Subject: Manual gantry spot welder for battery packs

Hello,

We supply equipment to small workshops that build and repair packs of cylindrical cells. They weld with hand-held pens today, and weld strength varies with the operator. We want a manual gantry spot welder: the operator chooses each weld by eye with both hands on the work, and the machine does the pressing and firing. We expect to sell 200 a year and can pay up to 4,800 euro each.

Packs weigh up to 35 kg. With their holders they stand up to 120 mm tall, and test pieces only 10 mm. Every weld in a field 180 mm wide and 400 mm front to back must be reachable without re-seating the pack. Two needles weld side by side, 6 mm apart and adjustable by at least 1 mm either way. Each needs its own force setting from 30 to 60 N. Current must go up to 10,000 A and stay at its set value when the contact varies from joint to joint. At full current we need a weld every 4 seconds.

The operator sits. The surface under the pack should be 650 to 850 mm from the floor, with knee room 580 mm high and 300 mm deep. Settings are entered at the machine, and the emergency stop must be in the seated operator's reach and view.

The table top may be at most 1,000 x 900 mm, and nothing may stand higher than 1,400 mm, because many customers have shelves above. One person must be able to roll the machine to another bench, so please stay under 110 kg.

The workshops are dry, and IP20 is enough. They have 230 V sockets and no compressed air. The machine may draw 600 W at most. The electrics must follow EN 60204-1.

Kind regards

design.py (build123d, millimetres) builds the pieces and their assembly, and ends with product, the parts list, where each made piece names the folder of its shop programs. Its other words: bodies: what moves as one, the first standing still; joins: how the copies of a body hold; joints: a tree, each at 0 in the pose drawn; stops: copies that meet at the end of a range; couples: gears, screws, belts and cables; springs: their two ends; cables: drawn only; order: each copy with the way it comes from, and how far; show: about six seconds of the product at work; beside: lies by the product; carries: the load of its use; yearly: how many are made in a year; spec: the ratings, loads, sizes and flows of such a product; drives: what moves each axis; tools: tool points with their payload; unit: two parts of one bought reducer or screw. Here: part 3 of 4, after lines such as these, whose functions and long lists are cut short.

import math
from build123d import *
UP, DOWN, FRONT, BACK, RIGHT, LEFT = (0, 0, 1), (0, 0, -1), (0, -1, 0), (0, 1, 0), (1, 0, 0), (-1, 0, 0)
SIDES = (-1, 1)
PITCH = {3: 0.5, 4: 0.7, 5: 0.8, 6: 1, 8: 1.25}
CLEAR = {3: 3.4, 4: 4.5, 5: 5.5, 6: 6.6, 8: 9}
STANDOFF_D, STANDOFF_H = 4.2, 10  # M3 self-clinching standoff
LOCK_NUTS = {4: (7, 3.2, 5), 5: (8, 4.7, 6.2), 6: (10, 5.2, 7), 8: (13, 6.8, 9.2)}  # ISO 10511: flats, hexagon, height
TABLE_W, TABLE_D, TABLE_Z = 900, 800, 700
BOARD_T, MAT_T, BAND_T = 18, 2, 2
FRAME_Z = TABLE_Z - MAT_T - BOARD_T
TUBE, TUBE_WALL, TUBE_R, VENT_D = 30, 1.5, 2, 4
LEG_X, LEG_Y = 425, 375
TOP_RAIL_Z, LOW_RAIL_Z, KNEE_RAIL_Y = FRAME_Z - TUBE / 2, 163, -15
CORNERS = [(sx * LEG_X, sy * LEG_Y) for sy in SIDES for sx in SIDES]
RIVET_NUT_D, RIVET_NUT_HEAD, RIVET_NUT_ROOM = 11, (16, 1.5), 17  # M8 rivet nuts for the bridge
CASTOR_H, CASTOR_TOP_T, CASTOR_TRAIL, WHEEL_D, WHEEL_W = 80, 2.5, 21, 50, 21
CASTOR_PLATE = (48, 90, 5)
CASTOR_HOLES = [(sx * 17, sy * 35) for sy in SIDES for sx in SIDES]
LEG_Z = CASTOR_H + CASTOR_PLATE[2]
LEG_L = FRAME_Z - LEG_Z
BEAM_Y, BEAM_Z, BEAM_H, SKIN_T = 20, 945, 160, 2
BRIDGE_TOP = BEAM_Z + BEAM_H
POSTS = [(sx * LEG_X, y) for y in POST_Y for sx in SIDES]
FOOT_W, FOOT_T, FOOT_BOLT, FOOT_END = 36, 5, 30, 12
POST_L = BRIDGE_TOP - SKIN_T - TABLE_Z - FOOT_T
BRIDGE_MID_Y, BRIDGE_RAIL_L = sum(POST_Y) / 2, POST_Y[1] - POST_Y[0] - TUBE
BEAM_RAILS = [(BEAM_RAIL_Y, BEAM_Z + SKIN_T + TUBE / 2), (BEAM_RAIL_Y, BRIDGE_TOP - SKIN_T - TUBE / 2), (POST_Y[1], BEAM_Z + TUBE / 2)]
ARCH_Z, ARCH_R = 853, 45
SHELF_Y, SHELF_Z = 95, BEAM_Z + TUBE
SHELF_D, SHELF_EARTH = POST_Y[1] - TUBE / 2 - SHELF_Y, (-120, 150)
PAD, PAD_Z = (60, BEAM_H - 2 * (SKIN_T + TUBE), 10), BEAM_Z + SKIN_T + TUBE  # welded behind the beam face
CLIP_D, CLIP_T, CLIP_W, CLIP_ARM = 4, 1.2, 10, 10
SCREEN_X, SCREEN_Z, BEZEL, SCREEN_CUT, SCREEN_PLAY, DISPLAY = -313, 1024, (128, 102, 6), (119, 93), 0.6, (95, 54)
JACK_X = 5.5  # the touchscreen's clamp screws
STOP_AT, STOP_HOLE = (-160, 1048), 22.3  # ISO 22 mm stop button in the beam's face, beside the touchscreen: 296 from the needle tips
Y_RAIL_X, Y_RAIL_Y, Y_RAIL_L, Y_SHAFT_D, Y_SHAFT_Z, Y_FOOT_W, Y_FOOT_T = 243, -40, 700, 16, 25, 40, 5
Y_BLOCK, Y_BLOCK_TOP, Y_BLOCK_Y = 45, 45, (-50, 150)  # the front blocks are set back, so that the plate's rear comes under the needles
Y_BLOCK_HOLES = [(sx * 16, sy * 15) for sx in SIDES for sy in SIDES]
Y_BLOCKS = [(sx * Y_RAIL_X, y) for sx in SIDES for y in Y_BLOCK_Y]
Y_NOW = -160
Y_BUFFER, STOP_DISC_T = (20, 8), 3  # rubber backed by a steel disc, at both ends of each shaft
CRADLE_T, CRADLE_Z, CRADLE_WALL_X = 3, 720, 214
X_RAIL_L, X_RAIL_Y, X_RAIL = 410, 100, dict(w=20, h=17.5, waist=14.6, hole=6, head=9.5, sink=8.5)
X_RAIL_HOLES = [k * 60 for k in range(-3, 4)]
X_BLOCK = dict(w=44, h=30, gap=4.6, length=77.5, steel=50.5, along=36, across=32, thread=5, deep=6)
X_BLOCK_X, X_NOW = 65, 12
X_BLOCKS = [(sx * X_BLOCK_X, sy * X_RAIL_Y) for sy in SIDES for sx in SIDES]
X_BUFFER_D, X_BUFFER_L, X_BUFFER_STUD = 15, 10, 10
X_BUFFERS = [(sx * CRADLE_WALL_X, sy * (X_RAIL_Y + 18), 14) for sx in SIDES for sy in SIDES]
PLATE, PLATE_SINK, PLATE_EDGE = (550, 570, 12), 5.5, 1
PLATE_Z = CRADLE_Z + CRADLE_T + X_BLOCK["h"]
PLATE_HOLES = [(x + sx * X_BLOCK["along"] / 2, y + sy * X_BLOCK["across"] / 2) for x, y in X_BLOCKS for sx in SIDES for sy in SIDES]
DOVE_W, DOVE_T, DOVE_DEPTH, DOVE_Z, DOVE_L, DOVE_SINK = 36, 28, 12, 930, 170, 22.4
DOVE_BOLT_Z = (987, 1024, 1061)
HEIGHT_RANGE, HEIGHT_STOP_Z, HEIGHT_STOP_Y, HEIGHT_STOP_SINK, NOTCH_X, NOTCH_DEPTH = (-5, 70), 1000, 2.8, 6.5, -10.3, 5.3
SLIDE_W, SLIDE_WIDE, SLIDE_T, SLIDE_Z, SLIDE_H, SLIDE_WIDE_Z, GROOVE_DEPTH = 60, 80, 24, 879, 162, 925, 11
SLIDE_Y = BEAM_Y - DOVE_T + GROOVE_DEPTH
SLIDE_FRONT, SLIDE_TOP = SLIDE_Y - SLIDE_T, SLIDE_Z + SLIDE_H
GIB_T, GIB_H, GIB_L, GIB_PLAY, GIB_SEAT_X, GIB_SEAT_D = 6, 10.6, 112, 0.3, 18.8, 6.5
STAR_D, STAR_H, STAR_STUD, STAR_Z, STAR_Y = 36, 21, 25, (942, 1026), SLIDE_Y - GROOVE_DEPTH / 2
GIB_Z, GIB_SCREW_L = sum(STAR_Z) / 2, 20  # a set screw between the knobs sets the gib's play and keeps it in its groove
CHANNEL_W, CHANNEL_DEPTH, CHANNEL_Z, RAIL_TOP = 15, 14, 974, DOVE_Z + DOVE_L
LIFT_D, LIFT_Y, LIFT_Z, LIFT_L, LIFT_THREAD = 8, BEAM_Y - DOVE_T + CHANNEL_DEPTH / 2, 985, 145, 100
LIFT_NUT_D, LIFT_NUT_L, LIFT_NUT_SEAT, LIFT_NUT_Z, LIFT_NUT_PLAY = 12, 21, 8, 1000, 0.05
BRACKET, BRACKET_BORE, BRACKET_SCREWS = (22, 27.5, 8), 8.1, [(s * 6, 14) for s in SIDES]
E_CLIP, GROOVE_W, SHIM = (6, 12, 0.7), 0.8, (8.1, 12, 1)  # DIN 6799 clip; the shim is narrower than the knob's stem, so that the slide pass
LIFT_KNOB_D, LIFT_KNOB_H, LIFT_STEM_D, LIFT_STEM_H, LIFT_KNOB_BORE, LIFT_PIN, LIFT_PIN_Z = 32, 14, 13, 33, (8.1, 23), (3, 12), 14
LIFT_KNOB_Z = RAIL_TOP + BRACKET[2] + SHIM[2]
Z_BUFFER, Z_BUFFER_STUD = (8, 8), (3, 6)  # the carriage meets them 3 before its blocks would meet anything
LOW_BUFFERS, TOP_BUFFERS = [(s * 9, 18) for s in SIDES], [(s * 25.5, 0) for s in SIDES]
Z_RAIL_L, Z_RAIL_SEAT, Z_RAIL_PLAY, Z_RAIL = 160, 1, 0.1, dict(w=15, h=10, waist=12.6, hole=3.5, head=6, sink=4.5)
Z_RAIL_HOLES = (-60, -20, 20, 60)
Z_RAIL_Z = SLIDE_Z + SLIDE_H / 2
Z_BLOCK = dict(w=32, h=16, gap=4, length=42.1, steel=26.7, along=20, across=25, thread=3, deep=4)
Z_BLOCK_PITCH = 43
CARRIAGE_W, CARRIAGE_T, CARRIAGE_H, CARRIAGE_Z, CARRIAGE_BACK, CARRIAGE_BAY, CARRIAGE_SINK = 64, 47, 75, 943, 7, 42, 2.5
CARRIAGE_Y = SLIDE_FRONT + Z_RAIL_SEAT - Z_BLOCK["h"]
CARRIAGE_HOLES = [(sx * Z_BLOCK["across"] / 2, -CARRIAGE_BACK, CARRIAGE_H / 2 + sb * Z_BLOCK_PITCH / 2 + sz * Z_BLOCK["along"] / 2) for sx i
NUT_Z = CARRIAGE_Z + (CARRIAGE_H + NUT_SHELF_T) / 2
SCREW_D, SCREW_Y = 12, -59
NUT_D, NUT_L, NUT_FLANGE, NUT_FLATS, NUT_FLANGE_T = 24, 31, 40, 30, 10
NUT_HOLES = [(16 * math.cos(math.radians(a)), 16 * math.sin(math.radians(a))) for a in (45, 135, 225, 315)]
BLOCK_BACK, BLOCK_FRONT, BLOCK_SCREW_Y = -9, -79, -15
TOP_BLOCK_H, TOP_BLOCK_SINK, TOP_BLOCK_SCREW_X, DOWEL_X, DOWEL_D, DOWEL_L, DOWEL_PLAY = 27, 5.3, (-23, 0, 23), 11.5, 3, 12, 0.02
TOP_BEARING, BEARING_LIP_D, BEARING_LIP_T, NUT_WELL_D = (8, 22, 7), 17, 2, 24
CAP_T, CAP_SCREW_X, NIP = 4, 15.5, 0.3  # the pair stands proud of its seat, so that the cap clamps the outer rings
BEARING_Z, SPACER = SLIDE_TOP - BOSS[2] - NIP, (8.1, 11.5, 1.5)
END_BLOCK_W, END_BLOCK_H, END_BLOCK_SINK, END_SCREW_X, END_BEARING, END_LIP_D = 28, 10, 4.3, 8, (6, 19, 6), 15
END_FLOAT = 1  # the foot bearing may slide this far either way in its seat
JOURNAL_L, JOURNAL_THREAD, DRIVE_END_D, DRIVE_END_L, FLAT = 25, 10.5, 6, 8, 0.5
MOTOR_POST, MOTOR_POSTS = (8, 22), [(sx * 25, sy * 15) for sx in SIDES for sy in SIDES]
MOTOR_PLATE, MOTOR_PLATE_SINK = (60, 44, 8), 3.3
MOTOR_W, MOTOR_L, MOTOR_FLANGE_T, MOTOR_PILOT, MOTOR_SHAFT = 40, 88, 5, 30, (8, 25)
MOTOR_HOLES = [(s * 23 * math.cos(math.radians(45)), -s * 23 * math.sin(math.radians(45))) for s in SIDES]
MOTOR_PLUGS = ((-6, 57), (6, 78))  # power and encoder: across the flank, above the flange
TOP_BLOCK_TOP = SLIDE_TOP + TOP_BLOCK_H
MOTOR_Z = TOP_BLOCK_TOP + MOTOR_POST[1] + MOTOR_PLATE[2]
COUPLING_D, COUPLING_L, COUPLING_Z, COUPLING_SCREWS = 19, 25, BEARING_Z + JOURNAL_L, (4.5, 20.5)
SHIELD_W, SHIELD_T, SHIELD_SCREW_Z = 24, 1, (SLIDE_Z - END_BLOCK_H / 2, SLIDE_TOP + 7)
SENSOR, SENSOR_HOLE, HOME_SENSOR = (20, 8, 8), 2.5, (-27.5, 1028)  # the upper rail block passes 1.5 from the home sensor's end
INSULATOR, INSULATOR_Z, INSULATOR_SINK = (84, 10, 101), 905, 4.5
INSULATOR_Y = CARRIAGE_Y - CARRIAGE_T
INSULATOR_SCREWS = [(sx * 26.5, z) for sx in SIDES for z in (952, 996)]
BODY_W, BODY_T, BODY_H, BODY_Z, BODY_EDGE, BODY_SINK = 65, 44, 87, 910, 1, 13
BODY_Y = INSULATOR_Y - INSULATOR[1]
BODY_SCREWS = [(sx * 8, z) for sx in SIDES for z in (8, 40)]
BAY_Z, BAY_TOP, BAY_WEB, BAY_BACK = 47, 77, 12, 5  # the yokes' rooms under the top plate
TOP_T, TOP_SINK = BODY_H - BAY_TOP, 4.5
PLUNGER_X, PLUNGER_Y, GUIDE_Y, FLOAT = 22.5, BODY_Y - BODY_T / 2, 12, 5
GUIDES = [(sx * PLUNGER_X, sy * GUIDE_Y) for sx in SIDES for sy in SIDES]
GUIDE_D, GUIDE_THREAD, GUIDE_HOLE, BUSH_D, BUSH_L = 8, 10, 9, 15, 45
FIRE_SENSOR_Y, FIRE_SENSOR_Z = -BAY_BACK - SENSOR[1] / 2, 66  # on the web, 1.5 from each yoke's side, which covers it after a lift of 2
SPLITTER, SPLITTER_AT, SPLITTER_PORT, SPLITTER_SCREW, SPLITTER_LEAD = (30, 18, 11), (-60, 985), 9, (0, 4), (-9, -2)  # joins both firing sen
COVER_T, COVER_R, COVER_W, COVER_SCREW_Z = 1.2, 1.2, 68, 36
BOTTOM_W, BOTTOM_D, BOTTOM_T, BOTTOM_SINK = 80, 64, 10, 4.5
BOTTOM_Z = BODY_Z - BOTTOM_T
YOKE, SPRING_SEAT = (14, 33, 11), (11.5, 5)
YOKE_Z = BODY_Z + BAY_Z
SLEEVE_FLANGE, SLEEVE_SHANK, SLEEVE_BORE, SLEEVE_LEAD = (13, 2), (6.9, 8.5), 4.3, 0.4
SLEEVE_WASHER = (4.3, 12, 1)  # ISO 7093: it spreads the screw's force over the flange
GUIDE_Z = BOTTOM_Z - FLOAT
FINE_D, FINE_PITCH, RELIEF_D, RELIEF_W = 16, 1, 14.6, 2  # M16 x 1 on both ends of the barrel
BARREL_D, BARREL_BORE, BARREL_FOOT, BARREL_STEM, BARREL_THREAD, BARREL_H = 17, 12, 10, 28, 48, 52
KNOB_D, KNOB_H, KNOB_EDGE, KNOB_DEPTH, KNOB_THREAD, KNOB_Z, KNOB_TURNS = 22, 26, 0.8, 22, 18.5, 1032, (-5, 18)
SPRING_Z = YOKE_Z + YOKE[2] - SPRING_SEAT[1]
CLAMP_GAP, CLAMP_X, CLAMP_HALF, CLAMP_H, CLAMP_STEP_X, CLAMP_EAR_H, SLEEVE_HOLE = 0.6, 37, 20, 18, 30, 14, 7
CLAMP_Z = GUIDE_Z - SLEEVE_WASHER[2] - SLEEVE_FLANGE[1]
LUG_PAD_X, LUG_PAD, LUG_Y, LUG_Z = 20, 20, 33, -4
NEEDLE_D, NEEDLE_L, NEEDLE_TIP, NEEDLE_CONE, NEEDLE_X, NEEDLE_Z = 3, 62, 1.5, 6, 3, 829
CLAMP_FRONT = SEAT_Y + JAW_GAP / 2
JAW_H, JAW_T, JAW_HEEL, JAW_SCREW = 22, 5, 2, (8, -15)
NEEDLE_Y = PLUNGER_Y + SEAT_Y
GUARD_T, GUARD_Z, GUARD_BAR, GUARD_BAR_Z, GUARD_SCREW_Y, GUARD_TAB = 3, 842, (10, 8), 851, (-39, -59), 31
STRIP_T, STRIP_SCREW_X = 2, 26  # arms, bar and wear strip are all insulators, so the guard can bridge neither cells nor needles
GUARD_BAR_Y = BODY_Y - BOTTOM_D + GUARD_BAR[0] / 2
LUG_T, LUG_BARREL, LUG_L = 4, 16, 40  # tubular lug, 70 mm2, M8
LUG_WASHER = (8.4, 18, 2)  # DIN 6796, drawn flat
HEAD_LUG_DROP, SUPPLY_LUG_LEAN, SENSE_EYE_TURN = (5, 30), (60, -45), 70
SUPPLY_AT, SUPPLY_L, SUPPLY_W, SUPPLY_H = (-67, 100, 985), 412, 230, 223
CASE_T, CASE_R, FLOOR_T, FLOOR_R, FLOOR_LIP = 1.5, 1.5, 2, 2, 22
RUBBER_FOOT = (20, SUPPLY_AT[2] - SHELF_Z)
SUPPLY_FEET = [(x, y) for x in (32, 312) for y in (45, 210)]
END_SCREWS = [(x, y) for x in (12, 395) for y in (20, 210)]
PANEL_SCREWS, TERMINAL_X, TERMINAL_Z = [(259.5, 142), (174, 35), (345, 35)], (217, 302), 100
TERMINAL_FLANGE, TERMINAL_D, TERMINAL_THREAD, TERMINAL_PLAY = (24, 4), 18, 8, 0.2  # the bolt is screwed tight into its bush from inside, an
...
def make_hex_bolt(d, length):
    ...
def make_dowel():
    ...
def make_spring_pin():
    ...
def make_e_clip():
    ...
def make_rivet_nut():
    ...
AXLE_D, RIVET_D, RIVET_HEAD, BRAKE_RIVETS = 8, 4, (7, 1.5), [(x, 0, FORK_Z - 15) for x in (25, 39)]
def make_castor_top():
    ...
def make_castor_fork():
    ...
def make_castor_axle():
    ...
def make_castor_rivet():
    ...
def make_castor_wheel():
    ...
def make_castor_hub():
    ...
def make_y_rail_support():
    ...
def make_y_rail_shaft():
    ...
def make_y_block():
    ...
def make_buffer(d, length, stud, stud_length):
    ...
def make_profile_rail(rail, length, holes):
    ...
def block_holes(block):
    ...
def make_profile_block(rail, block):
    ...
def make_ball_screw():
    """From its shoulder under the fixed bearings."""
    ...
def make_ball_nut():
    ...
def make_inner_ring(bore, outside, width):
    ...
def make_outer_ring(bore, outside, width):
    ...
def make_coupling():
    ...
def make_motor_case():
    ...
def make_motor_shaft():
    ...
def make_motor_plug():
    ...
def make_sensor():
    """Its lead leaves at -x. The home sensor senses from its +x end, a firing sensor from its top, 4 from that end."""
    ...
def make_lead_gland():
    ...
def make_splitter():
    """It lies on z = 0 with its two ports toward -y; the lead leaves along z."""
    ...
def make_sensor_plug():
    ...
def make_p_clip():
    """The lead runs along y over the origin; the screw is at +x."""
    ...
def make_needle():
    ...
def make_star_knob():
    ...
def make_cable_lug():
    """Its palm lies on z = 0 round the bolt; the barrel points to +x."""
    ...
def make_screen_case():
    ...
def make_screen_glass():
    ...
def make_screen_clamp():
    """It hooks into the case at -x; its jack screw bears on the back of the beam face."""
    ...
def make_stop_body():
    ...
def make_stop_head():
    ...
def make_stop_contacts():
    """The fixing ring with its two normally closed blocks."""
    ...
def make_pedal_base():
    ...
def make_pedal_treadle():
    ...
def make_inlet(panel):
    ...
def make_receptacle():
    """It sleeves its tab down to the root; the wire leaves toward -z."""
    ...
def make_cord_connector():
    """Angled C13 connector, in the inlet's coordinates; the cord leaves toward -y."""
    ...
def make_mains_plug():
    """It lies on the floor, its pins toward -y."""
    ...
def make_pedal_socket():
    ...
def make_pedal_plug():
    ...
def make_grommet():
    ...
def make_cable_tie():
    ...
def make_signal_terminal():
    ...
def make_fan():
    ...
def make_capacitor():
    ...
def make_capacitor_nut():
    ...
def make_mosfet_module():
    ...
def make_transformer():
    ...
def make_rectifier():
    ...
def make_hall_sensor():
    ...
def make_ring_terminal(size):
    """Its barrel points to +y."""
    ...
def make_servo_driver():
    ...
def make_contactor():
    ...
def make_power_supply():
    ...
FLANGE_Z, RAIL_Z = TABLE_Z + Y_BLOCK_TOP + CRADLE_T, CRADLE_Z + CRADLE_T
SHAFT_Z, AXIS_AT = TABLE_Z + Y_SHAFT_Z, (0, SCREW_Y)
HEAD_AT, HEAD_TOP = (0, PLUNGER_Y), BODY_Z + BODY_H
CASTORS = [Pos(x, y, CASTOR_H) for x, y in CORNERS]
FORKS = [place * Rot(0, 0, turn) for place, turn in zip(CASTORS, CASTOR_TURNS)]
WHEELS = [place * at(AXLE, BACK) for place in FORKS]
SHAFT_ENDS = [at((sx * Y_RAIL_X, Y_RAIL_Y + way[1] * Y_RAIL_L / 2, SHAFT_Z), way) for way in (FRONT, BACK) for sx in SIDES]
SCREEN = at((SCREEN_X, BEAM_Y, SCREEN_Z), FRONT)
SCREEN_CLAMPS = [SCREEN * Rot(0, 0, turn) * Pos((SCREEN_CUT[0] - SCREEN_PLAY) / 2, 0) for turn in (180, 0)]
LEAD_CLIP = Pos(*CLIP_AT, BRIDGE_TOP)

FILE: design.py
LIFT_AT, ROTOR_TURN = (0, LIFT_Y), Rot(0, 0, 90)  # the coupling's screws face to the right
STARS = [at((GIB_SEAT_X + STAR_STUD, STAR_Y, z), RIGHT) for z in STAR_Z]
Z_RAIL_AT = at((0, SLIDE_FRONT + Z_RAIL_SEAT, Z_RAIL_Z), FRONT) * Rot(0, 0, 90)
PLUGS = [Pos(-MOTOR_W / 2 - 4, SCREW_Y + y, MOTOR_Z + z) for y, z in MOTOR_PLUGS]
HOME = at((HOME_SENSOR[0], SLIDE_FRONT, HOME_SENSOR[1]), FRONT)
FIRE = [Plane((s * BAY_WEB / 2, BODY_Y + FIRE_SENSOR_Y, BODY_Z + FIRE_SENSOR_Z), x_dir=DOWN, z_dir=(s, 0, 0)).location for s in SIDES]
SPLITTER_PLACE = at((-CARRIAGE_W / 2, *SPLITTER_AT), LEFT)
SENSOR_PLUGS = [SPLITTER_PLACE * at((s * SPLITTER_PORT, -SPLITTER[1] / 2, SPLITTER[2] / 2), FRONT) for s in SIDES]
JAWS = [at((s * JAW_SCREW[0], PLUNGER_Y + CLAMP_FRONT, CLAMP_Z + JAW_SCREW[1]), FRONT) * Rot(0, 0, turn) for s, turn in zip(SIDES, (180, 0))]
SLEEVES = [at(p, way) for way, z in ((UP, CLAMP_Z), (DOWN, CLAMP_Z - CLAMP_H)) for p in level(GUIDES, z, HEAD_AT)]
HEAD_LUGS = [at((way[0] * CLAMP_X, PLUNGER_Y + LUG_Y, CLAMP_Z + LUG_Z), way) * Rot(0, 0, -way[0] * drop) for way, drop in zip((LEFT, RIGHT), HEAD_LUG_DROP)]
SENSE_EYES = [place * Pos(0, 0, LUG_T) * Rot(0, 0, s * SENSE_EYE_TURN - 90) for s, place in zip(SIDES, HEAD_LUGS)]
SUPPLY, CONTROL = Pos(SUPPLY_AT), Pos(CONTROL_AT)
TERMINALS = [SUPPLY * at((x, CASE_T, TERMINAL_Z), FRONT) for x in TERMINAL_X]
SUPPLY_LUGS = [place * Pos(0, 0, TERMINAL_FLANGE[1]) * Rot(0, 0, -90 - lean) for place, lean in zip(TERMINALS, SUPPLY_LUG_LEAN)]
INLETS = [SUPPLY * at((0, *SUPPLY_INLET), LEFT) * Rot(0, 0, 90), CONTROL * at((CONTROL_INLET_X, CONTROL_W, PORT_Z), BACK) * Rot(0, 0, 180)]
RECEPTACLES = [place * Pos(p) for place in INLETS for p in level(INLET_TABS, -INLET_DEPTH)]
STOP = at((STOP_AT[0], BEAM_Y, STOP_AT[1]), FRONT)
SOCKET = CONTROL * at((SOCKET_X, CONTROL_W, PORT_Z), BACK)

EARTHS = [SUPPLY * Pos(*SUPPLY_EARTH, FLOOR_T), CONTROL * Pos(*CONTROL_EARTH, FLOOR_T) * Rot(0, 0, 180), CONTROL * Pos(*CONTROL_BOND, FLOOR_T) * Rot(0, 0, 180), Pos(*SHELF_EARTH, SHELF_Z) * Rot(0, 0, 180),
          CONTROL * Pos(*DRIVER_EARTH, FLOOR_T) * Rot(0, 0, 180), CONTROL * Pos(DRIVER_AT) * Pos(*DRIVER_PE, FLOOR_T + DRIVER_H), CONTROL * Pos(*PSU_EARTH, FLOOR_T) * Rot(0, 0, 90)]
CLINCH_NUTS = [*(SUPPLY * Pos(p) for p in level(SUPPLY_FEET, FLOOR_T)), *(SUPPLY * at(p, DOWN) for p in SUPPLY_NUTS),
               *(CONTROL * Pos(p) for p in level(CONTROL_FEET, FLOOR_T)), *(CONTROL * at(p, DOWN) for p in CONTROL_NUTS), at((*SHELF_EARTH, SHELF_Z - SKIN_T), DOWN)]
X_BUFFER_PLACES = [at((x, Y_NOW + y, CRADLE_Z + z), RIGHT if x < 0 else LEFT) for x, y, z in X_BUFFERS]
END_BEARING_Z = SLIDE_Z - END_FLOAT - END_BEARING[2]
THERMISTOR = SUPPLY * Pos(SINK_AT) * Pos(THERMISTOR_X, 0)
CHARGE_EYES = [SUPPLY * Pos(*bolts[-1], z + BUS_T) * Rot(0, 0, -90) for bolts, z in ((PLUS_BOLTS, BUS_Z), (MINUS_BOLTS, MINUS_Z))]
WELD_BOARD_Z, SENSOR_SCREW, ON_EYE = FLOOR_T + PILLAR_L, Pos(-SENSOR_HOLE, 0, SENSOR[2]), Pos(0, 0, EYE_T)
MINUS_SCREWS = [*(SUPPLY * Pos(p) for p in level(MINUS_BOLTS[:-1], MINUS_Z + BUS_T)), CHARGE_EYES[1] * ON_EYE]

if __name__ == "__main__":
    standing, lengthwise = Rot(0, 90, 0), Rot(0, 0, 90)
    cap = {size: make_cap_screw(*size) for size in [(3, 8), (3, 12), (3, 16), (3, 35), (4, 10), (4, 12), (4, 16), (4, 20), (4, 30), (4, 40), (5, 12), (5, 20), (5, 30), (6, 12), (6, 16), (8, 20)]}
    button = {size: make_button_screw(*size) for size in [(3, 4), (3, 5), (3, 6), (3, 8), (4, 6), (4, 8), (4, 10), (4, 12), (5, 10), (5, 20), (6, 16), (8, 45)]}
    tapping = {size: make_tapping_screw(*size) for size in [(2.9, 6.5), (4.8, 9.5), (4.8, 16), (4.8, 22)]}
    hex_bolt = {size: make_hex_bolt(*size) for size in [(8, 20), (8, 30)]}
    set_screw = {size: make_set_screw(*size) for size in [(3, 6), (6, GIB_SCREW_L)]}
    lock_nut = {d: make_lock_nut(d) for d in LOCK_NUTS}
    leg, cross_rail, lower_side_rail, top_side_rail, bearer = make_leg(), make_cross_rail(), make_lower_side_rail(), make_top_side_rail(), make_bearer()
    castor_plate, rivet_nut, long_band, short_band = make_castor_plate(), make_rivet_nut(), make_long_edge_band(), make_short_edge_band()
    castor_top, castor_fork, castor_wheel, castor_hub = make_castor_top(), make_castor_fork(), make_castor_wheel(), make_castor_hub()
    castor_axle, castor_rivet = make_castor_axle(), make_castor_rivet()
    post, post_cap, front_foot, rear_foot, bridge_rail = make_post(), make_post_cap(), make_front_foot(), make_rear_foot(), make_bridge_rail()
    y_support, y_shaft, y_block, y_buffer = make_y_rail_support(), make_y_rail_shaft(), make_y_block(), ring(CLEAR[5], *Y_BUFFER)
    foot_spacer, rail_packer, stop_disc, side_panel = make_foot_spacer(), make_rail_packer(), make_stop_disc(), make_side_panel()
    x_rail, x_block, x_buffer = make_profile_rail(X_RAIL, X_RAIL_L, X_RAIL_HOLES), make_profile_block(X_RAIL, X_BLOCK), make_buffer(X_BUFFER_D, X_BUFFER_L, 4, X_BUFFER_STUD)
    z_rail, z_block, z_buffer = make_profile_rail(Z_RAIL, Z_RAIL_L, Z_RAIL_HOLES), make_profile_block(Z_RAIL, Z_BLOCK), make_buffer(*Z_BUFFER, *Z_BUFFER_STUD)
    inner_ring, outer_ring, dowel, gland = make_inner_ring(*TOP_BEARING), make_outer_ring(*TOP_BEARING), make_dowel(), make_lead_gland()
    star_knob, motor_post, motor_plug, sensor, screen_clamp = make_star_knob(), make_motor_post(), make_motor_plug(), make_sensor(), make_screen_clamp()
    bush, guide_post, yoke, sleeve = ring(GUIDE_D + 0.03, BUSH_D, BUSH_L), make_guide_post(), make_yoke(), make_insulating_sleeve()
    spring, barrel, knob, needle = make_needle_spring(), make_spring_barrel(), make_pressure_knob(), make_needle()
    jaw, sleeve_washer, sense_eye, sensor_plug = make_needle_jaw(), ring(*SLEEVE_WASHER), make_ring_terminal(8), make_sensor_plug()
    capacitor_pad, bar_spacer, receptacle = make_capacitor_pad(), make_bar_spacer(), make_receptacle()
    guard_arm, lug, terminal_bush, pillar = make_guard_arm(), make_cable_lug(), make_terminal_bush(), make_pillar()
    capacitor, capacitor_nut, module, fan, grommet, tie = make_capacitor(), make_capacitor_nut(), make_mosfet_module(), make_fan(), make_grommet(), make_cable_tie()
    rubber_foot, standoff, washer, nut, clinch_nut = ring(CLEAR[4], *RUBBER_FOOT), ring(3, STANDOFF_D, STANDOFF_H), ring(*LUG_WASHER), hexagon(13, 6.8, 8), make_clinch_nut()
    earth_eye, charge_eye, connector, mains_plug = make_ring_terminal(4), make_ring_terminal(6), make_cord_connector(), make_mains_plug()

    assembly = Compound(children=[
        *[Pos(x, y, LEG_Z + LEG_L / 2) * standing * leg for x, y in CORNERS],  # Leg
        *[Pos(0, y, z) * cross_rail for y, z in ((-LEG_Y, TOP_RAIL_Z), (LEG_Y, TOP_RAIL_Z), (KNEE_RAIL_Y, LOW_RAIL_Z), (LEG_Y, LOW_RAIL_Z), *BEAM_RAILS)],  # Cross rail
        *[Pos(s * LEG_X, 0, LOW_RAIL_Z) * lengthwise * lower_side_rail for s in SIDES],  # Lower side rail
        *[Pos(s * LEG_X, 0, TOP_RAIL_Z) * lengthwise * top_side_rail for s in SIDES],  # Top side rail
        *[Pos(s * Y_RAIL_X, 0, TOP_RAIL_Z) * lengthwise * bearer for s in SIDES],  # Bearer
        *[place * castor_plate for place in CASTORS],  # Castor plate
        *[Pos(x, y, FRAME_Z) * rivet_nut for x, y in BRIDGE_BOLTS],  # Rivet nut
        *[place * castor_top for place in CASTORS],  # Castor top
        *[place * castor_fork for place in FORKS],  # Castor fork
        *[place * castor_wheel for place in WHEELS],  # Castor tyre
        *[place * castor_hub for place in WHEELS],  # Castor hub
        *[place * castor_axle for place in WHEELS],  # Castor axle
        *[place * at(p, BACK) * castor_rivet for place in FORKS for p in BRAKE_RIVETS],  # Castor rivet
        *[place * Pos(p) * button[6, 16] for p in level(CASTOR_HOLES, CASTOR_PLATE[2]) for place in CASTORS],  # Castor bolt
        *[place * at(p, DOWN) * lock_nut[6] for p in level(CASTOR_HOLES, -CASTOR_TOP_T) for place in CASTORS],  # Castor nut
        Pos(0, 0, FRAME_Z) * make_table_board(),  # Table board-1
        Pos(0, 0, TABLE_Z - MAT_T) * make_table_mat(),  # Table mat-1
        *[Pos(0, s * (TABLE_D - BAND_T) / 2, (FRAME_Z + TABLE_Z) / 2) * long_band for s in SIDES],  # Long edge band
        *[Pos(s * (TABLE_W - BAND_T) / 2, 0, (FRAME_Z + TABLE_Z) / 2) * lengthwise * short_band for s in SIDES],  # Short edge band
        *[at(p, DOWN) * tapping[4.8, 16] for p in level(TOP_SCREWS, FRAME_Z - TUBE_WALL)],  # Board screw
        *[Pos(p) * foot_spacer for p in level(BRIDGE_BOLTS, FRAME_Z + RIVET_NUT_HEAD[1])],  # Foot spacer

        *[Pos(x, y, TABLE_Z + FOOT_T + POST_L / 2) * standing * post for x, y in POSTS],  # Post
        *[Pos(x, y, BRIDGE_TOP - SKIN_T) * post_cap for x, y in POSTS],  # Post cap
        *[Pos(x, y, TABLE_Z) * front_foot for x, y in POSTS[:2]],  # Front foot
        *[Pos(x, y, TABLE_Z) * rear_foot for x, y in POSTS[2:]],  # Rear foot
        *[Pos(s * LEG_X, BRIDGE_MID_Y, BEAM_Z - TUBE / 2) * lengthwise * bridge_rail for s in SIDES],  # Bridge rail
        at((0, BEAM_Y, BEAM_Z), BACK) * Rot(0, 0, 180) * make_beam_face(),  # Beam face-1
        at((0, BEAM_Y + SKIN_T + PAD[2], PAD_Z), FRONT) * make_head_pad(),  # Head pad-1
        at((-LEG_X - TUBE / 2 - SKIN_T, BRIDGE_MID_Y, ARCH_Z), RIGHT) * side_panel,  # Left side panel-1
        at((LEG_X + TUBE / 2, BRIDGE_MID_Y, ARCH_Z), RIGHT) * side_panel,  # Right side panel-1
        Pos(0, SHELF_Y, SHELF_Z) * make_shelf(),  # Shelf-1
        *[Pos(p) * button[8, 45] for p in level(BRIDGE_BOLTS, TABLE_Z + FOOT_T)],  # Bridge bolt
        SCREEN * make_screen_case(),  # Touchscreen-1
        SCREEN * Pos(0, 0, BEZEL[2] - 2) * make_screen_glass(),  # Touchscreen glass-1
        *[place * screen_clamp for place in SCREEN_CLAMPS],  # Touchscreen clamp
        *[place * at((JACK_X, 0, -SKIN_T - 20), DOWN) * cap[4, 20] for place in SCREEN_CLAMPS],  # Touchscreen screw
        LEAD_CLIP * make_p_clip(),  # Lead clip-1
        LEAD_CLIP * Pos(CLIP_ARM, 0, 2 * CLIP_T) * button[4, 12],  # Lead clip screw-1
        LEAD_CLIP * at((CLIP_ARM, 0, -SKIN_T), DOWN) * lock_nut[4],  # Lead clip nut-1

        *[Pos(s * Y_RAIL_X, Y_RAIL_Y, TABLE_Z - MAT_T) * rail_packer for s in SIDES],  # Rail packer
        *[Pos(s * Y_RAIL_X, Y_RAIL_Y, TABLE_Z) * y_support for s in SIDES],  # Y rail support
        *[at((s * Y_RAIL_X, Y_RAIL_Y, SHAFT_Z), BACK) * y_shaft for s in SIDES],  # Y rail shaft
        *[Pos(p) * tapping[4.8, 22] for p in level(Y_RAIL_SCREWS, TABLE_Z + Y_FOOT_T)],  # Y rail screw
        *[place * y_buffer for place in SHAFT_ENDS],  # Y buffer
        *[place * Pos(0, 0, Y_BUFFER[1]) * stop_disc for place in SHAFT_ENDS],  # Stop disc
        *[place * Pos(0, 0, Y_BUFFER[1] + STOP_DISC_T) * button[5, 20] for place in SHAFT_ENDS],  # Y buffer screw
        *[Pos(x, Y_NOW + y, SHAFT_Z) * y_block for x, y in Y_BLOCKS],  # Y block
        Pos(0, Y_NOW, CRADLE_Z) * make_cradle(),  # Cradle-1
        *[Pos(p) * button[5, 10] for p in level(Y_BLOCK_SCREWS, FLANGE_Z, (0, Y_NOW))],  # Cradle screw
        *[Pos(0, Y_NOW + s * X_RAIL_Y, RAIL_Z) * x_rail for s in SIDES],  # X rail
        *[Pos(p) * cap[5, 20] for p in level(X_RAIL_SCREWS, RAIL_Z + X_RAIL["h"] - X_RAIL["sink"], (0, Y_NOW))],  # X rail screw
        *[at(p, DOWN) * lock_nut[5] for p in level(X_RAIL_SCREWS, CRADLE_Z, (0, Y_NOW))],  # X rail nut
        *[place * x_buffer for place in X_BUFFER_PLACES],  # X buffer
        *[place * at((0, 0, -CRADLE_T), DOWN) * lock_nut[4] for place in X_BUFFER_PLACES],  # X buffer nut
        *[Pos(X_NOW + x, Y_NOW + y, RAIL_Z) * x_block for x, y in X_BLOCKS],  # X block
        Pos(X_NOW, Y_NOW, PLATE_Z) * make_work_plate(),  # Work plate-1
        *[Pos(p) * cap[5, 12] for p in level(PLATE_HOLES, PLATE_Z + PLATE[2] - PLATE_SINK, (X_NOW, Y_NOW))],  # Work plate screw

        Pos(0, BEAM_Y, DOVE_Z) * make_dovetail_rail(),  # Dovetail rail-1
        *[at((0, BEAM_Y - DOVE_T + DOVE_SINK, z), FRONT) * cap[8, 20] for z in DOVE_BOLT_Z],  # Dovetail bolt
        Pos(0, SLIDE_Y, SLIDE_Z) * make_head_slide(),  # Head slide-1
        Pos(GIB_X, STAR_Y, GIB_Z) * make_gib(),  # Gib-1
        *[place * star_knob for place in STARS],  # Star knob
        at((GIB_SEAT_X + GIB_SCREW_L, STAR_Y, GIB_Z), RIGHT) * set_screw[6, GIB_SCREW_L],  # Gib screw-1
        at((0, SLIDE_Y - GROOVE_DEPTH - LIFT_NUT_SEAT, LIFT_NUT_Z), BACK) * make_height_nut(),  # Height nut-1
        Pos(*LIFT_AT, LIFT_Z) * make_height_screw(),  # Height screw-1
        Pos(*LIFT_AT, RAIL_TOP) * make_height_bracket(),  # Height bracket-1
        *[Pos(p) * cap[4, 16] for p in level(BRACKET_SCREWS, RAIL_TOP + BRACKET[2], LIFT_AT)],  # Height bracket screw
        Pos(*LIFT_AT, RAIL_TOP - GROOVE_W) * make_e_clip(),  # Height screw clip-1
        Pos(*LIFT_AT, RAIL_TOP + BRACKET[2]) * ring(*SHIM),  # Height knob shim-1
        Pos(*LIFT_AT, LIFT_KNOB_Z) * make_height_knob(),  # Height knob-1
        at((*LIFT_AT, LIFT_KNOB_Z + LIFT_PIN_Z), RIGHT) * make_spring_pin(),  # Height knob pin-1
        at((HEIGHT_STOP_SINK - SLIDE_WIDE / 2, SLIDE_Y - GROOVE_DEPTH + HEIGHT_STOP_Y, HEIGHT_STOP_Z), LEFT) * cap[4, 20],  # Height stop screw-1
        Z_RAIL_AT * z_rail,  # Z rail-1
        *[Z_RAIL_AT * Pos(x, 0, Z_RAIL["h"] - Z_RAIL["sink"]) * cap[3, 12] for x in Z_RAIL_HOLES],  # Z rail screw
        *[Z_RAIL_AT * Pos(CARRIAGE_Z + (CARRIAGE_H + s * Z_BLOCK_PITCH) / 2 - Z_RAIL_Z, 0) * z_block for s in SIDES],  # Z block
        Pos(0, CARRIAGE_Y, CARRIAGE_Z) * make_z_carriage(),  # Z carriage-1
        *[at((x, CARRIAGE_Y + y + CARRIAGE_SINK, CARRIAGE_Z + z), FRONT) * cap[3, 8] for x, y, z in CARRIAGE_HOLES],  # Carriage screw
        Pos(*AXIS_AT, BEARING_Z) * ROTOR_TURN * make_ball_screw(),  # Ball screw-1
        Pos(*AXIS_AT, NUT_Z) * make_ball_nut(),  # Ball nut-1
        *[Pos(p) * cap[4, 20] for p in level(NUT_HOLES, NUT_Z + NUT_FLANGE_T, AXIS_AT)],  # Ball nut screw
        *[Pos(s * DOWEL_X, BLOCK_SCREW_Y, SLIDE_TOP - DOWEL_L / 2) * dowel for s in SIDES],  # Dowel
        Pos(*AXIS_AT, SLIDE_TOP) * make_top_bearing_block(),  # Top bearing block-1
        *[Pos(x, BLOCK_SCREW_Y, TOP_BLOCK_TOP - TOP_BLOCK_SINK) * cap[5, 30] for x in TOP_BLOCK_SCREW_X],  # Top block screw
        *[Pos(*AXIS_AT, BEARING_Z + k * TOP_BEARING[2]) * outer_ring for k in (0, 1)],  # Fixed bearing outer ring
        *[Pos(*AXIS_AT, BEARING_Z + k * TOP_BEARING[2]) * inner_ring for k in (0, 1)],  # Fixed bearing inner ring
        Pos(*AXIS_AT, BEARING_Z - CAP_T) * make_bearing_cap(),  # Bearing cap-1
        *[at((s * CAP_SCREW_X, SCREW_Y, BEARING_Z - CAP_T), DOWN) * button[4, 10] for s in SIDES],  # Bearing cap screw
        Pos(*AXIS_AT, BEARING_Z + 2 * TOP_BEARING[2]) * make_bearing_spacer(),  # Bearing spacer-1
        Pos(*AXIS_AT, BEARING_Z + 2 * TOP_BEARING[2] + SPACER[2]) * lock_nut[8],  # Lock nut-1
        Pos(*AXIS_AT, SLIDE_Z) * make_end_bearing_block(),  # End bearing block-1
        Pos(*AXIS_AT, END_BEARING_Z) * make_outer_ring(*END_BEARING),  # End bearing outer ring-1
        Pos(*AXIS_AT, END_BEARING_Z) * make_inner_ring(*END_BEARING),  # End bearing inner ring-1
        *[at((s * END_SCREW_X, BLOCK_SCREW_Y, SLIDE_Z - END_BLOCK_H + END_BLOCK_SINK), DOWN) * cap[4, 12] for s in SIDES],  # End block screw
        *[at(p, way) * z_buffer for way, points, z in ((UP, LOW_BUFFERS, SLIDE_Z), (DOWN, TOP_BUFFERS, SLIDE_TOP)) for p in level(points, z, AXIS_AT)],  # Z buffer
        Pos(*AXIS_AT, COUPLING_Z) * ROTOR_TURN * make_coupling(),  # Coupling-1
        *[at((d / 2 - FLAT + 6, SCREW_Y, COUPLING_Z + z), RIGHT) * set_screw[3, 6] for d, z in zip((DRIVE_END_D, MOTOR_SHAFT[0]), COUPLING_SCREWS)],  # Coupling screw
        *[Pos(p) * motor_post for p in level(MOTOR_POSTS, TOP_BLOCK_TOP, AXIS_AT)],  # Motor post
        Pos(*AXIS_AT, MOTOR_Z - MOTOR_PLATE[2]) * make_motor_plate(),  # Motor plate-1
        *[Pos(p) * cap[3, 35] for p in level(MOTOR_POSTS, MOTOR_Z - MOTOR_PLATE_SINK, AXIS_AT)],  # Motor plate screw
        Pos(*AXIS_AT, MOTOR_Z) * make_motor_case(),  # Servo motor-1
        Pos(*AXIS_AT, MOTOR_Z) * ROTOR_TURN * make_motor_shaft(),  # Servo motor shaft-1
        *[Pos(p) * cap[4, 12] for p in level(MOTOR_HOLES, MOTOR_Z + MOTOR_FLANGE_T, AXIS_AT)],  # Motor screw
        *[place * motor_plug for place in PLUGS],  # Motor plug
        at((0, BLOCK_FRONT, sum(SHIELD_SCREW_Z) / 2), FRONT) * make_screw_shield(),  # Screw shield-1
        *[at((0, BLOCK_FRONT - SHIELD_T, z), FRONT) * button[3, 5] for z in SHIELD_SCREW_Z],  # Shield screw
        HOME * sensor,  # Home sensor-1
        HOME * SENSOR_SCREW * cap[3, 12],  # Home sensor screw-1

        Pos(0, INSULATOR_Y, INSULATOR_Z) * make_insulating_plate(),  # Insulating plate-1
        *[at(p, FRONT) * cap[4, 16] for p in upright(INSULATOR_SCREWS, BODY_Y + INSULATOR_SINK)],  # Insulating plate screw
        Pos(0, BODY_Y, BODY_Z) * make_head_body(),  # Head body-1
        *[at((x, BODY_Y - BODY_T + BODY_SINK, BODY_Z + z), FRONT) * cap[4, 40] for x, z in BODY_SCREWS],  # Head body screw
        *[Pos(p) * bush for p in level(GUIDES, BODY_Z, HEAD_AT)],  # Ball bush
        Pos(0, BODY_Y, BODY_Z + BAY_TOP) * make_top_plate(),  # Top plate-1
        *[Pos(p) * cap[4, 12] for p in level(TOP_PLATE_SCREWS, HEAD_TOP - TOP_SINK, HEAD_AT)],  # Top plate screw
        Pos(0, BODY_Y, BOTTOM_Z) * make_bottom_plate(),  # Bottom plate-1
        *[at(p, DOWN) * cap[4, 12] for p in level(BOTTOM_SCREWS, BOTTOM_Z + BOTTOM_SINK, HEAD_AT)],  # Bottom plate screw
        Pos(0, BODY_Y, BODY_Z) * make_head_cover(),  # Head cover-1
        at((0, BODY_Y - BODY_T - COVER_T, BODY_Z + COVER_SCREW_Z), FRONT) * button[3, 6],  # Head cover screw-1
        *[place * sensor for place in FIRE],  # Firing sensor
        *[place * SENSOR_SCREW * cap[3, 12] for place in FIRE],  # Firing sensor screw
        *[Pos(p) * gland for p in level(LEAD_HOLES, HEAD_TOP, (0, BODY_Y))],  # Lead gland
        SPLITTER_PLACE * make_splitter(),  # Sensor splitter-1
        SPLITTER_PLACE * Pos(*SPLITTER_SCREW, SPLITTER[2]) * cap[3, 16],  # Splitter screw-1
        *[place * sensor_plug for place in SENSOR_PLUGS],  # Sensor plug
        *[Pos(p) * guide_post for p in level(GUIDES, GUIDE_Z, HEAD_AT)],  # Guide post
        *[Pos(s * PLUNGER_X, PLUNGER_Y, YOKE_Z) * yoke for s in SIDES],  # Yoke
        *[Pos(p) * cap[4, 16] for p in level(GUIDES, YOKE_Z + YOKE[2], HEAD_AT)],  # Yoke screw
        *[Pos(s * PLUNGER_X, PLUNGER_Y, SPRING_Z) * spring for s in SIDES],  # Needle spring
        *[Pos(s * PLUNGER_X, PLUNGER_Y, HEAD_TOP) * barrel for s in SIDES],  # Spring barrel
        *[Pos(s * PLUNGER_X, PLUNGER_Y, KNOB_Z) * knob for s in SIDES],  # Pressure knob
        Pos(*HEAD_AT, CLAMP_Z) * make_left_needle_clamp(),  # Left needle clamp-1
        Pos(*HEAD_AT, CLAMP_Z) * make_right_needle_clamp(),  # Right needle clamp-1
        *[place * sleeve for place in SLEEVES],  # Insulating sleeve
        *[place * Pos(0, 0, SLEEVE_FLANGE[1]) * sleeve_washer for place in SLEEVES],  # Sleeve washer
        *[place * Pos(0, 0, SLEEVE_FLANGE[1] + SLEEVE_WASHER[2]) * cap[4, 30] for place in SLEEVES[len(GUIDES):]],  # Clamp screw

        *[Pos(s * NEEDLE_X, NEEDLE_Y, NEEDLE_Z) * Rot(0, 0, turn) * needle for s, turn in zip(SIDES, (0, 180))],  # Needle
        *[place * jaw for place in JAWS],  # Needle jaw
        *[place * Pos(0, 0, JAW_T) * cap[4, 16] for place in JAWS],  # Needle screw
        *[place * lug for place in HEAD_LUGS],  # Head lug
        *[place * sense_eye for place in SENSE_EYES],  # Sense terminal
        *[place * ON_EYE * washer for place in SENSE_EYES],  # Head lug washer
        *[place * ON_EYE * Pos(0, 0, LUG_WASHER[2]) * hex_bolt[8, 20] for place in SENSE_EYES],  # Head lug bolt
        *[at((x, BODY_Y, BOTTOM_Z), RIGHT) * guard_arm for x in (-BOTTOM_W / 2 - GUARD_T, BOTTOM_W / 2)],  # Guard arm
        Pos(0, GUARD_BAR_Y, GUARD_BAR_Z) * make_guard_bar(),  # Guard bar-1
        Pos(0, GUARD_BAR_Y, GUARD_BAR_Z - STRIP_T) * make_guard_strip(),  # Guard strip-1
        *[at((way[0] * (BOTTOM_W / 2 + GUARD_T), BODY_Y + y, BOTTOM_Z + z), way) * button[3, 8] for way in (LEFT, RIGHT) for y, z in GUARD_ARM_HOLES],  # Guard screw
        *[at((s * STRIP_SCREW_X, GUARD_BAR_Y, GUARD_BAR_Z - STRIP_T), DOWN) * button[3, 8] for s in SIDES],  # Guard strip screw

        *[Pos(p) * rubber_foot for p in level(SHELF_SCREWS, SHELF_Z)],  # Rubber foot
        *[at(p, DOWN) * cap[4, 16] for p in level(SHELF_SCREWS, SHELF_Z - SKIN_T)],  # Shelf screw
        *[place * clinch_nut for place in CLINCH_NUTS],  # Clinch nut
        SUPPLY * make_supply_base(),  # Supply base-1
        SUPPLY * make_supply_cover(),  # Supply cover-1
        SUPPLY * at((0, *END_MID), RIGHT) * make_supply_rear_panel(),  # Supply rear panel-1
        SUPPLY * at((SUPPLY_L, *END_MID), RIGHT) * Rot(0, 180, 0) * make_supply_front_panel(),  # Supply front panel-1
        *[SUPPLY * at(p, DOWN) * tapping[2.9, 6.5] for p in level(END_SCREWS, -CASE_T)],  # End panel screw
        *[SUPPLY * at(p, FRONT) * tapping[2.9, 6.5] for p in upright(NEAR_SCREWS)],  # Near cover screw
        *[SUPPLY * at(p, BACK) * tapping[2.9, 6.5] for p in upright(FAR_SCREWS, SUPPLY_W)],  # Far cover screw
        SUPPLY * Pos(*TRANSFORMER_AT, FLOOR_T) * make_transformer(),  # Transformer-1
        *[SUPPLY * Pos(p) * button[4, 8] for p in level(TRANSFORMER_HOLES, FLOOR_T + FLANGE_T, TRANSFORMER_AT)],  # Transformer screw
        SUPPLY * Pos(*RECTIFIER_AT, FLOOR_T) * make_rectifier(),  # Rectifier-1
        SUPPLY * Pos(*RECTIFIER_AT, FLOOR_T + RECTIFIER[2]) * cap[4, 16],  # Rectifier screw-1
        *[case * Pos(p) * standoff for case, holes in ((SUPPLY, CHARGER_HOLES), (CONTROL, MOTION_HOLES)) for p in holes],  # Standoff
        *[case * Pos(0, 0, STANDOFF_H + BOARD_THICK) * Pos(p) * button[3, 6] for case, holes in ((SUPPLY, CHARGER_HOLES), (CONTROL, MOTION_HOLES)) for p in holes],  # Standoff screw
        SUPPLY * Pos(*CHARGER_AT, STANDOFF_H) * make_charger_board(),  # Charger board-1
        *[SUPPLY * Pos(x, CAN_Y, FLOOR_T) * capacitor_pad for x in CAN_X],  # Capacitor pad
        *[SUPPLY * Pos(x, CAN_Y, CAN_Z) * capacitor for x in CAN_X],  # Capacitor
        *[SUPPLY * at((x, CAN_Y, 0), DOWN) * capacitor_nut for x in CAN_X],  # Capacitor nut
        *[SUPPLY * Pos(x, y, FLOOR_T) * pillar for x, y, _ in PILLARS],  # Pillar
        *[SUPPLY * at(p, DOWN) * cap[4, 10] for p in PILLARS],  # Pillar screw
        SUPPLY * Pos(*TRANSFORMER_AT, WELD_BOARD_Z) * make_weld_board(),  # Weld board-1
        *[SUPPLY * Pos(p) * cap[4, 10] for p in level(board_holes(WELD_BOARD), WELD_BOARD_Z + BOARD_THICK, TRANSFORMER_AT)],  # Weld board screw
        SUPPLY * Pos(SINK_AT) * make_heat_sink(),  # Heat sink-1
        *[SUPPLY * Pos(p) * cap[4, 16] for p in level(SINK_HOLES, SINK_AT[2], SINK_AT)],  # Heat sink screw
        *[SUPPLY * Pos(x, MODULE_Y, SINK_AT[2]) * module for x in MODULE_X],  # MOSFET module
        *[SUPPLY * Pos(p) * cap[5, 12] for p in level(MODULE_SCREWS, SINK_AT[2] + MODULE_BASE_T, SINK_AT)],  # Module screw
        THERMISTOR * make_ring_terminal(3),  # Thermistor-1
        THERMISTOR * ON_EYE * button[3, 6],  # Thermistor screw-1
        SUPPLY * Pos(0, 0, MINUS_Z) * make_minus_bar(),  # Minus bar-1
        *[SUPPLY * Pos(p) * bar_spacer for p in level(MINUS_BOLTS, BUS_Z)],  # Bar spacer
        SUPPLY * Pos(0, 0, BUS_Z + BUS_T) * make_bar_foil(),  # Bar foil-1
        SUPPLY * Pos(0, 0, BUS_Z) * make_plus_bar(),  # Plus bar-1
        SUPPLY * Pos(0, 0, BUS_Z) * make_output_bar(),  # Output bar-1
        *[SUPPLY * Pos(p) * cap[6, 12] for p in level(PLUS_BOLTS[:-1] + OUTPUT_BOLTS, BUS_Z + BUS_T)],  # Bar screw
        *[place * cap[6, 16] for place in MINUS_SCREWS],  # Minus bar screw
        *[place * charge_eye for place in CHARGE_EYES],  # Charge terminal
        CHARGE_EYES[0] * ON_EYE * cap[6, 12],  # Charge terminal screw-1
        SUPPLY * Pos(*HALL_AT, BUS_Z + BUS_T) * make_hall_sensor(),  # Current sensor-1
        *[SUPPLY * Pos(HALL_AT[0], HALL_AT[1] + y, BUS_Z + BUS_T + HALL_FOOT) * button[3, 6] for y in HALL_HOLES],  # Current sensor screw
        SUPPLY * Pos(0, CASE_T, 0) * make_terminal_panel(),  # Terminal panel-1
        *[place * terminal_bush for place in TERMINALS],  # Terminal bush
        *[SUPPLY * at((x, BUS_Y + BUS_T, TERMINAL_Z), BACK) * hex_bolt[8, 30] for x in TERMINAL_X],  # Terminal bolt
        *[place * lug for place in SUPPLY_LUGS],  # Supply lug
        *[place * Pos(0, 0, LUG_T) * washer for place in SUPPLY_LUGS],  # Terminal washer
        *[place * Pos(0, 0, LUG_T + LUG_WASHER[2]) * nut for place in SUPPLY_LUGS],  # Terminal nut
        *[SUPPLY * at((CASE_T, y, FAN_Z), RIGHT) * fan for y in FAN_Y],  # Fan
        *[SUPPLY * at((0, y + dy, FAN_Z + dz), LEFT) * tapping[4.8, 9.5] for y in FAN_Y for dy, dz in FAN_HOLES],  # Fan screw
        SUPPLY * at((0, *SIGNAL_AT), LEFT) * make_signal_terminal(),  # Signal terminal-1
        INLETS[0] * make_inlet(CASE_T),  # Supply inlet-1
        *[place * receptacle for place in RECEPTACLES],  # Inlet receptacle
        *[place * connector for place in INLETS],  # Cord connector
        *[Pos(p) * mains_plug for p in PLUGS_AT],  # Mains plug
        *[place * earth_eye for place in EARTHS],  # Earth terminal
        *[place * ON_EYE * button[4, 6] for place in EARTHS],  # Earth screw

        CONTROL * make_control_tray(),  # Control tray-1
        CONTROL * make_control_cover(),  # Control cover-1
        STOP * make_stop_body(),  # Stop button body-1
        STOP * make_stop_head(),  # Stop button head-1
        STOP * make_stop_contacts(),  # Stop contacts-1
        *[CONTROL * at((x, y, z), way) * tapping[2.9, 6.5] for x, way in ((0, LEFT), (CONTROL_L, RIGHT)) for y, z in CONTROL_SCREWS],  # Control cover screw
        CONTROL * Pos(*DRIVER_AT, FLOOR_T) * make_servo_driver(),  # Servo driver-1
        CONTROL * Pos(*CONTACTOR_AT, FLOOR_T) * make_contactor(),  # Contactor-1
        *[CONTROL * Pos(x, y, FLOOR_T + FLANGE_T) * button[4, 8] for x, y, _ in GEAR_SCREWS],  # Gear screw
        CONTROL * Pos(*PSU_AT, FLOOR_T) * make_power_supply(),  # Power supply-1
        *[CONTROL * at(p, DOWN) * button[3, 4] for p in level(PSU_HOLES, 0, PSU_AT)],  # Power supply screw
        CONTROL * Pos(*MOTION_AT, STANDOFF_H) * make_motion_board(),  # Motion board-1
        *[CONTROL * at((x, 0, PORT_Z), FRONT) * grommet for x in GROMMET_X],  # Grommet
        *[CONTROL * at((x, TIE_Y, PORT_Z), FRONT) * tie for x in GROMMET_X],  # Cable tie
        INLETS[1] * make_inlet(FLOOR_T),  # Control inlet-1
        SOCKET * make_pedal_socket(),  # Pedal socket-1
        SOCKET * Pos(0, 0, -FLOOR_T - 3) * hexagon(19, 3, 16),  # Pedal socket nut-1
        SOCKET * make_pedal_plug(),  # Pedal plug-1
        Pos(PEDAL_AT) * make_pedal_base(),  # Pedal base-1
        Pos(PEDAL_AT) * make_pedal_treadle(),  # Pedal treadle-1
    ])


# Pieces

WHITE, BLACK, SILVER = "#e9ebf1 paint", "#1c1c1e paint", "aluminium"
STEEL, SHEET, ALUMINIUM, PHENOLIC = "mild steel S235", "steel DC01", "aluminium 6061-T6", "phenolic laminate"
BLACK_PLASTIC, BLACK_RUBBER = "#161618 plastic", "black rubber"
BLACK_ANODISED, GREY_ANODISED = "#202124 anodised", "#787b82 anodised"


def made(material, finish, *names):
    return {name: {"folder": name.lower().replace(" ", "_"), "material": material, "finish": finish} for name in names}


def standard(designation, *names, **more):
    return {name: {"bought": designation, **more} for name in names}


def unit(description, material, finish, grams, threads=()):
    return {"bought": description, "material": material, "finish": finish, "grams": grams, **({"threads": list(threads)} if threads else {})}


def thread(male, d, start, way, length, pitch=None):
    return {"male": male, "d": d, "pitch": pitch or PITCH[d], "from": list(start), "to": [p + w * length for p, w in zip(start, way)]}


def tapped_holes(d, points, way, length, pitch=None):
    return [thread(False, d, p, way, length, pitch) for p in points]


CASTOR = "swivel castor with brake, 50 x 21 PU, plate 90 x 48, 60 kg"
Y_GUIDE = "supported round linear rail SBR16, 700 long"
X_GUIDE = "profile rail 20, 410 long, with two standard carriages, 17.8 kN"
Z_GUIDE = "miniature profile rail 15, 160 long, with two standard carriages, 4.61 kN"
BALL_SCREW = "ball screw and nut 12 x 5, thread 150 long, 6.4 kN"
SERVO = "AC servo motor 100 W 220 V, 40 flange, 0.32 N m, 3000 rpm, 17-bit encoder, 24 V brake"
TOUCHSCREEN = "touchscreen panel 4.3 inch, 24 V 4 W, RS485"
STOP_BUTTON = "latching emergency stop button, 22 mm hole, 40 mm head, two NC contacts of 10 A"
PEDAL = "foot switch, momentary, 10 A 250 V, 62 x 116"
ANGULAR = "angular contact ball bearing 708, 8 x 22 x 7"
PROXIMITY = "inductive proximity switch 8 x 8 x 20, range 2.5, 24 V NPN"
CONICAL = "conical spring washer M8, DIN 6796, 18 x 2"
LUG = "tubular cable lug 70 mm2, M8, with heat-shrink sleeve"
INLET = "IEC appliance inlet with switch and fuse, C14, 10 A, snap-in"

PIECES = {
    **made(STEEL, WHITE, "Leg", "Cross rail", "Lower side rail", "Top side rail", "Bearer", "Castor plate", "Post", "Front foot", "Rear foot", "Bridge rail", "Head pad"),
    **made(SHEET, WHITE, "Post cap", "Beam face", "Shelf"),
    **{name: made(SHEET, WHITE, "Side panel")["Side panel"] for name in ("Left side panel", "Right side panel")},
    **made(SHEET, WHITE, "Supply base", "Supply cover", "Supply rear panel", "Supply front panel", "Control tray", "Control cover"),
    **made("plywood", "plywood", "Table board"),
    **made("rubber NBR", "#3f6e66 rubber", "Table mat"),
    **made("PVC", "#e9ebf1 plastic", "Long edge band", "Short edge band"),
    **made(STEEL, "blackened steel", "Cradle", "Bearing cap", "Yoke", "Stop disc", "Foot spacer"),
    **made("galvanised steel DX51D", "zinc steel", "Rail packer"),
    **made(PHENOLIC, "#1e2024 plastic", "Work plate", "Terminal panel"),
    **made(PHENOLIC, "#5e3a24 plastic", "Insulating plate", "Insulating sleeve"),
    **made("steel C45", "blackened steel", "Dovetail rail", "Bearing spacer"),
    **made("brass C360", "brass", "Gib", "Height nut", "Height bracket"),
    "Height screw": {**made("free-cutting steel 11SMnPb30", "blackened steel", "Height screw")["Height screw"], "threads": [thread(True, LIFT_D, (0, 0, 0), UP, LIFT_THREAD)]},
    **made(ALUMINIUM, BLACK_ANODISED, "Head slide", "Z carriage", "Top bearing block", "End bearing block", "Motor post", "Motor plate", "Head body", "Top plate", "Height knob"),
    **made(SHEET, BLACK, "Screw shield", "Head cover"),
    **made(ALUMINIUM, GREY_ANODISED, "Bottom plate"),
    **made(PHENOLIC, "#66686e plastic", "Guard arm", "Guard bar"),
    **made(PHENOLIC, "#3c3c40 plastic", "Guard strip"),
    **made("hardened shaft steel", "bright steel", "Guide post"),
    **made("spring steel", "bright steel", "Needle spring"),
    "Spring barrel": {**made("brass C360", "nickel", "Spring barrel")["Spring barrel"], "threads": [thread(True, FINE_D, (0, 0, -BARREL_FOOT), UP, BARREL_FOOT - RELIEF_W, FINE_PITCH), thread(True, FINE_D, (0, 0, BARREL_THREAD), DOWN, BARREL_THREAD - BARREL_STEM - RELIEF_W, FINE_PITCH)]},
    "Pressure knob": {**made("brass C360", "nickel", "Pressure knob")["Pressure knob"], "threads": [thread(False, FINE_D, (0, 0, 0), UP, KNOB_THREAD, FINE_PITCH)]},
    **made("copper", "nickel", "Left needle clamp", "Right needle clamp"),
    **made("brass C360", "nickel", "Needle jaw"),
    **made("copper", "copper", "Minus bar", "Plus bar", "Output bar", "Bar spacer", "Terminal bush"),
    **made("PET", "white plastic", "Bar foil"),
    **made("foam", "dark grey rubber", "Capacitor pad"),
    **made("aluminium 6063-T6", SILVER, "Heat sink"),
    **made("acetal (POM)", "white plastic", "Pillar"),
    **made("FR4", "green", "Weld board", "Charger board", "Motion board"),

    **standard("ISO4762 M3x8", "Carriage screw"),
    **standard("ISO4762 M3x12", "Z rail screw", "Home sensor screw", "Firing sensor screw"),
    **standard("ISO4762 M3x16", "Splitter screw"),
    **standard("ISO4762 M3x35", "Motor plate screw"),
    **standard("ISO4762 M4x10", "Pillar screw", "Weld board screw"),
    **standard("ISO4762 M4x12", "End block screw", "Motor screw", "Top plate screw", "Bottom plate screw"),
    **standard("ISO4762 M4x16", "Insulating plate screw", "Yoke screw", "Shelf screw", "Heat sink screw", "Rectifier screw", "Needle screw", "Height bracket screw"),
    **standard("ISO4762 M4x20", "Height stop screw", "Ball nut screw", "Touchscreen screw"),
    **standard("ISO4762 M4x30", "Clamp screw"),
    **standard("ISO4762 M4x40", "Head body screw"),
    **standard("ISO4762 M5x12", "Module screw"),
    **standard("ISO4762 M5x20", "X rail screw"),
    **standard("ISO7040 M5", "X rail nut", finish="blackened steel"),
    **standard("ISO10511 M4", "X buffer nut", "Lead clip nut", finish="blackened steel"),
    **standard("ISO4762 M5x12", "Work plate screw", finish="blackened steel"),
    **standard("ISO4762 M5x30", "Top block screw"),
    **standard("ISO4762 M6x12", "Bar screw", "Charge terminal screw"),
    **standard("ISO4762 M6x16", "Minus bar screw"),
    **standard("ISO4762 M8x20", "Dovetail bolt"),
    **standard("ISO7380 M3x4", "Power supply screw"),
    **standard("ISO7380 M3x5", "Shield screw", finish="blackened steel"),
    **standard("ISO7380 M3x6", "Head cover screw", "Standoff screw", "Thermistor screw", "Current sensor screw", finish="stainless steel"),
    **standard("ISO7380 M3x8", "Guard screw", "Guard strip screw"),
    **standard("ISO7380 M4x6", "Earth screw"),
    **standard("ISO7380 M4x8", "Transformer screw", "Gear screw"),
    **standard("ISO7380 M4x10", "Bearing cap screw"),
    **standard("ISO7380 M4x12", "Lead clip screw", finish="blackened steel"),
    **standard("ISO7380 M5x10", "Cradle screw"),
    **standard("ISO7380 M5x20", "Y buffer screw", finish="blackened steel"),
    **standard("ISO7380 M8x45", "Bridge bolt", finish="stainless steel"),
    **standard("ISO7380 M6x16", "Castor bolt", finish="zinc steel"),
    **standard("ISO7040 M6", "Castor nut", finish="blackened steel"),
    **standard("ISO4017 M8x20", "Head lug bolt"),
    **standard("ISO4017 M8x30", "Terminal bolt"),
    **standard("ISO4026 M3x6", "Coupling screw"),
    **standard("ISO4026 M6x20", "Gib screw", finish="blackened steel"),
    **standard("DIN6799 6", "Height screw clip"),
    **standard("ISO4032 M8", "Terminal nut"),
    **standard("ISO10511 M8x1", "Lock nut"),
    **standard("CLINCH M4", "Clinch nut"),
    **standard("ISO2338 3x12", "Dowel"),
    **standard("TAPPING 2.9x6.5", "End panel screw", "Near cover screw", "Far cover screw", "Control cover screw"),
    **standard("TAPPING 4.8x9.5", "Fan screw"),
    **standard("TAPPING 4.8x16", "Board screw"),
    **standard("TAPPING 4.8x22", "Y rail screw"),
    **standard("STANDOFF M3x10", "Standoff"),
    **standard("BEARING 626", "End bearing outer ring", "End bearing inner ring"),

    "Rivet nut": unit("blind rivet nut M8, flat head, sheet 0.5-3, steel", "steel", "zinc steel", 6, tapped_holes(8, [(0, 0, -8.5)], DOWN, 8)),
    "Castor top": unit(CASTOR, "steel", BLACK, 130),
    "Castor fork": unit(CASTOR, "steel", BLACK, 150),
    "Castor tyre": unit(CASTOR, "polyurethane", BLACK_RUBBER, 28),
    "Castor hub": unit(CASTOR, "pa6", "#8a8a8e plastic", 19),
    "Castor axle": unit(CASTOR, "steel", "zinc steel", 17),
    "Castor rivet": unit(CASTOR, "steel", "zinc steel", 3.5),
    "Touchscreen": unit(TOUCHSCREEN, "abs", "#26262a plastic", 220),
    "Touchscreen glass": unit(TOUCHSCREEN, "glass", "#8fdcf8 plastic", 20),
    "Touchscreen clamp": unit("panel mounting clamp, M4", "steel", "zinc steel", 8, tapped_holes(4, [(JACK_X, 0, -20)], UP, 10)),
    "Stop button body": unit(STOP_BUTTON, "pa6", BLACK_PLASTIC, 14, [thread(True, 22, (0, 0, -13), UP, 12.5, 1.5)]),
    "Stop button head": unit(STOP_BUTTON, "pa6", "red plastic", 14),
    "Stop contacts": unit(STOP_BUTTON, "pa6", "grey plastic", 32, [thread(False, 22, (0, 0, -SKIN_T), DOWN, 11.5, 1.5)]),
    "Y rail support": unit(Y_GUIDE, "aluminium", SILVER, 610),
    "Y rail shaft": unit(Y_GUIDE, "bearing steel", "bright steel", 1100, [thread(False, 5, (0, 0, s * Y_RAIL_L / 2), (0, 0, -s), 12) for s in SIDES]),
    "Y block": unit("open linear ball bush block SBR16UU, 770 N", "aluminium", "#2c2d30 paint", 150, tapped_holes(5, level(Y_BLOCK_HOLES, Y_BLOCK_TOP - Y_SHAFT_Z), DOWN, 12)),
    "Y buffer": unit("rubber buffer 20 x 8 with steel sleeve, screw hole M5", "rubber", BLACK_RUBBER, 4),
    "X rail": unit(X_GUIDE, "bearing steel", "bright steel", 900),
    "X block": unit(X_GUIDE, "bearing steel", "grey steel", 300, tapped_holes(5, block_holes(X_BLOCK), DOWN, X_BLOCK["deep"])),
    "X buffer": unit("rubber stop 15 x 10 bonded to a steel plate, one stud M4 x 10", "rubber", BLACK_RUBBER, 5, [thread(True, 4, (0, 0, 0), DOWN, X_BUFFER_STUD)]),
    "Z rail": unit(Z_GUIDE, "bearing steel", "bright steel", 170),
    "Z block": unit(Z_GUIDE, "bearing steel", "grey steel", 59, tapped_holes(3, block_holes(Z_BLOCK), DOWN, Z_BLOCK["deep"])),
    "Z buffer": unit("polyurethane stop 8 x 8, 90 Shore A, one stud M3 x 6", "polyurethane", BLACK_RUBBER, 1, [thread(True, Z_BUFFER_STUD[0], (0, 0, 0), DOWN, Z_BUFFER_STUD[1])]),
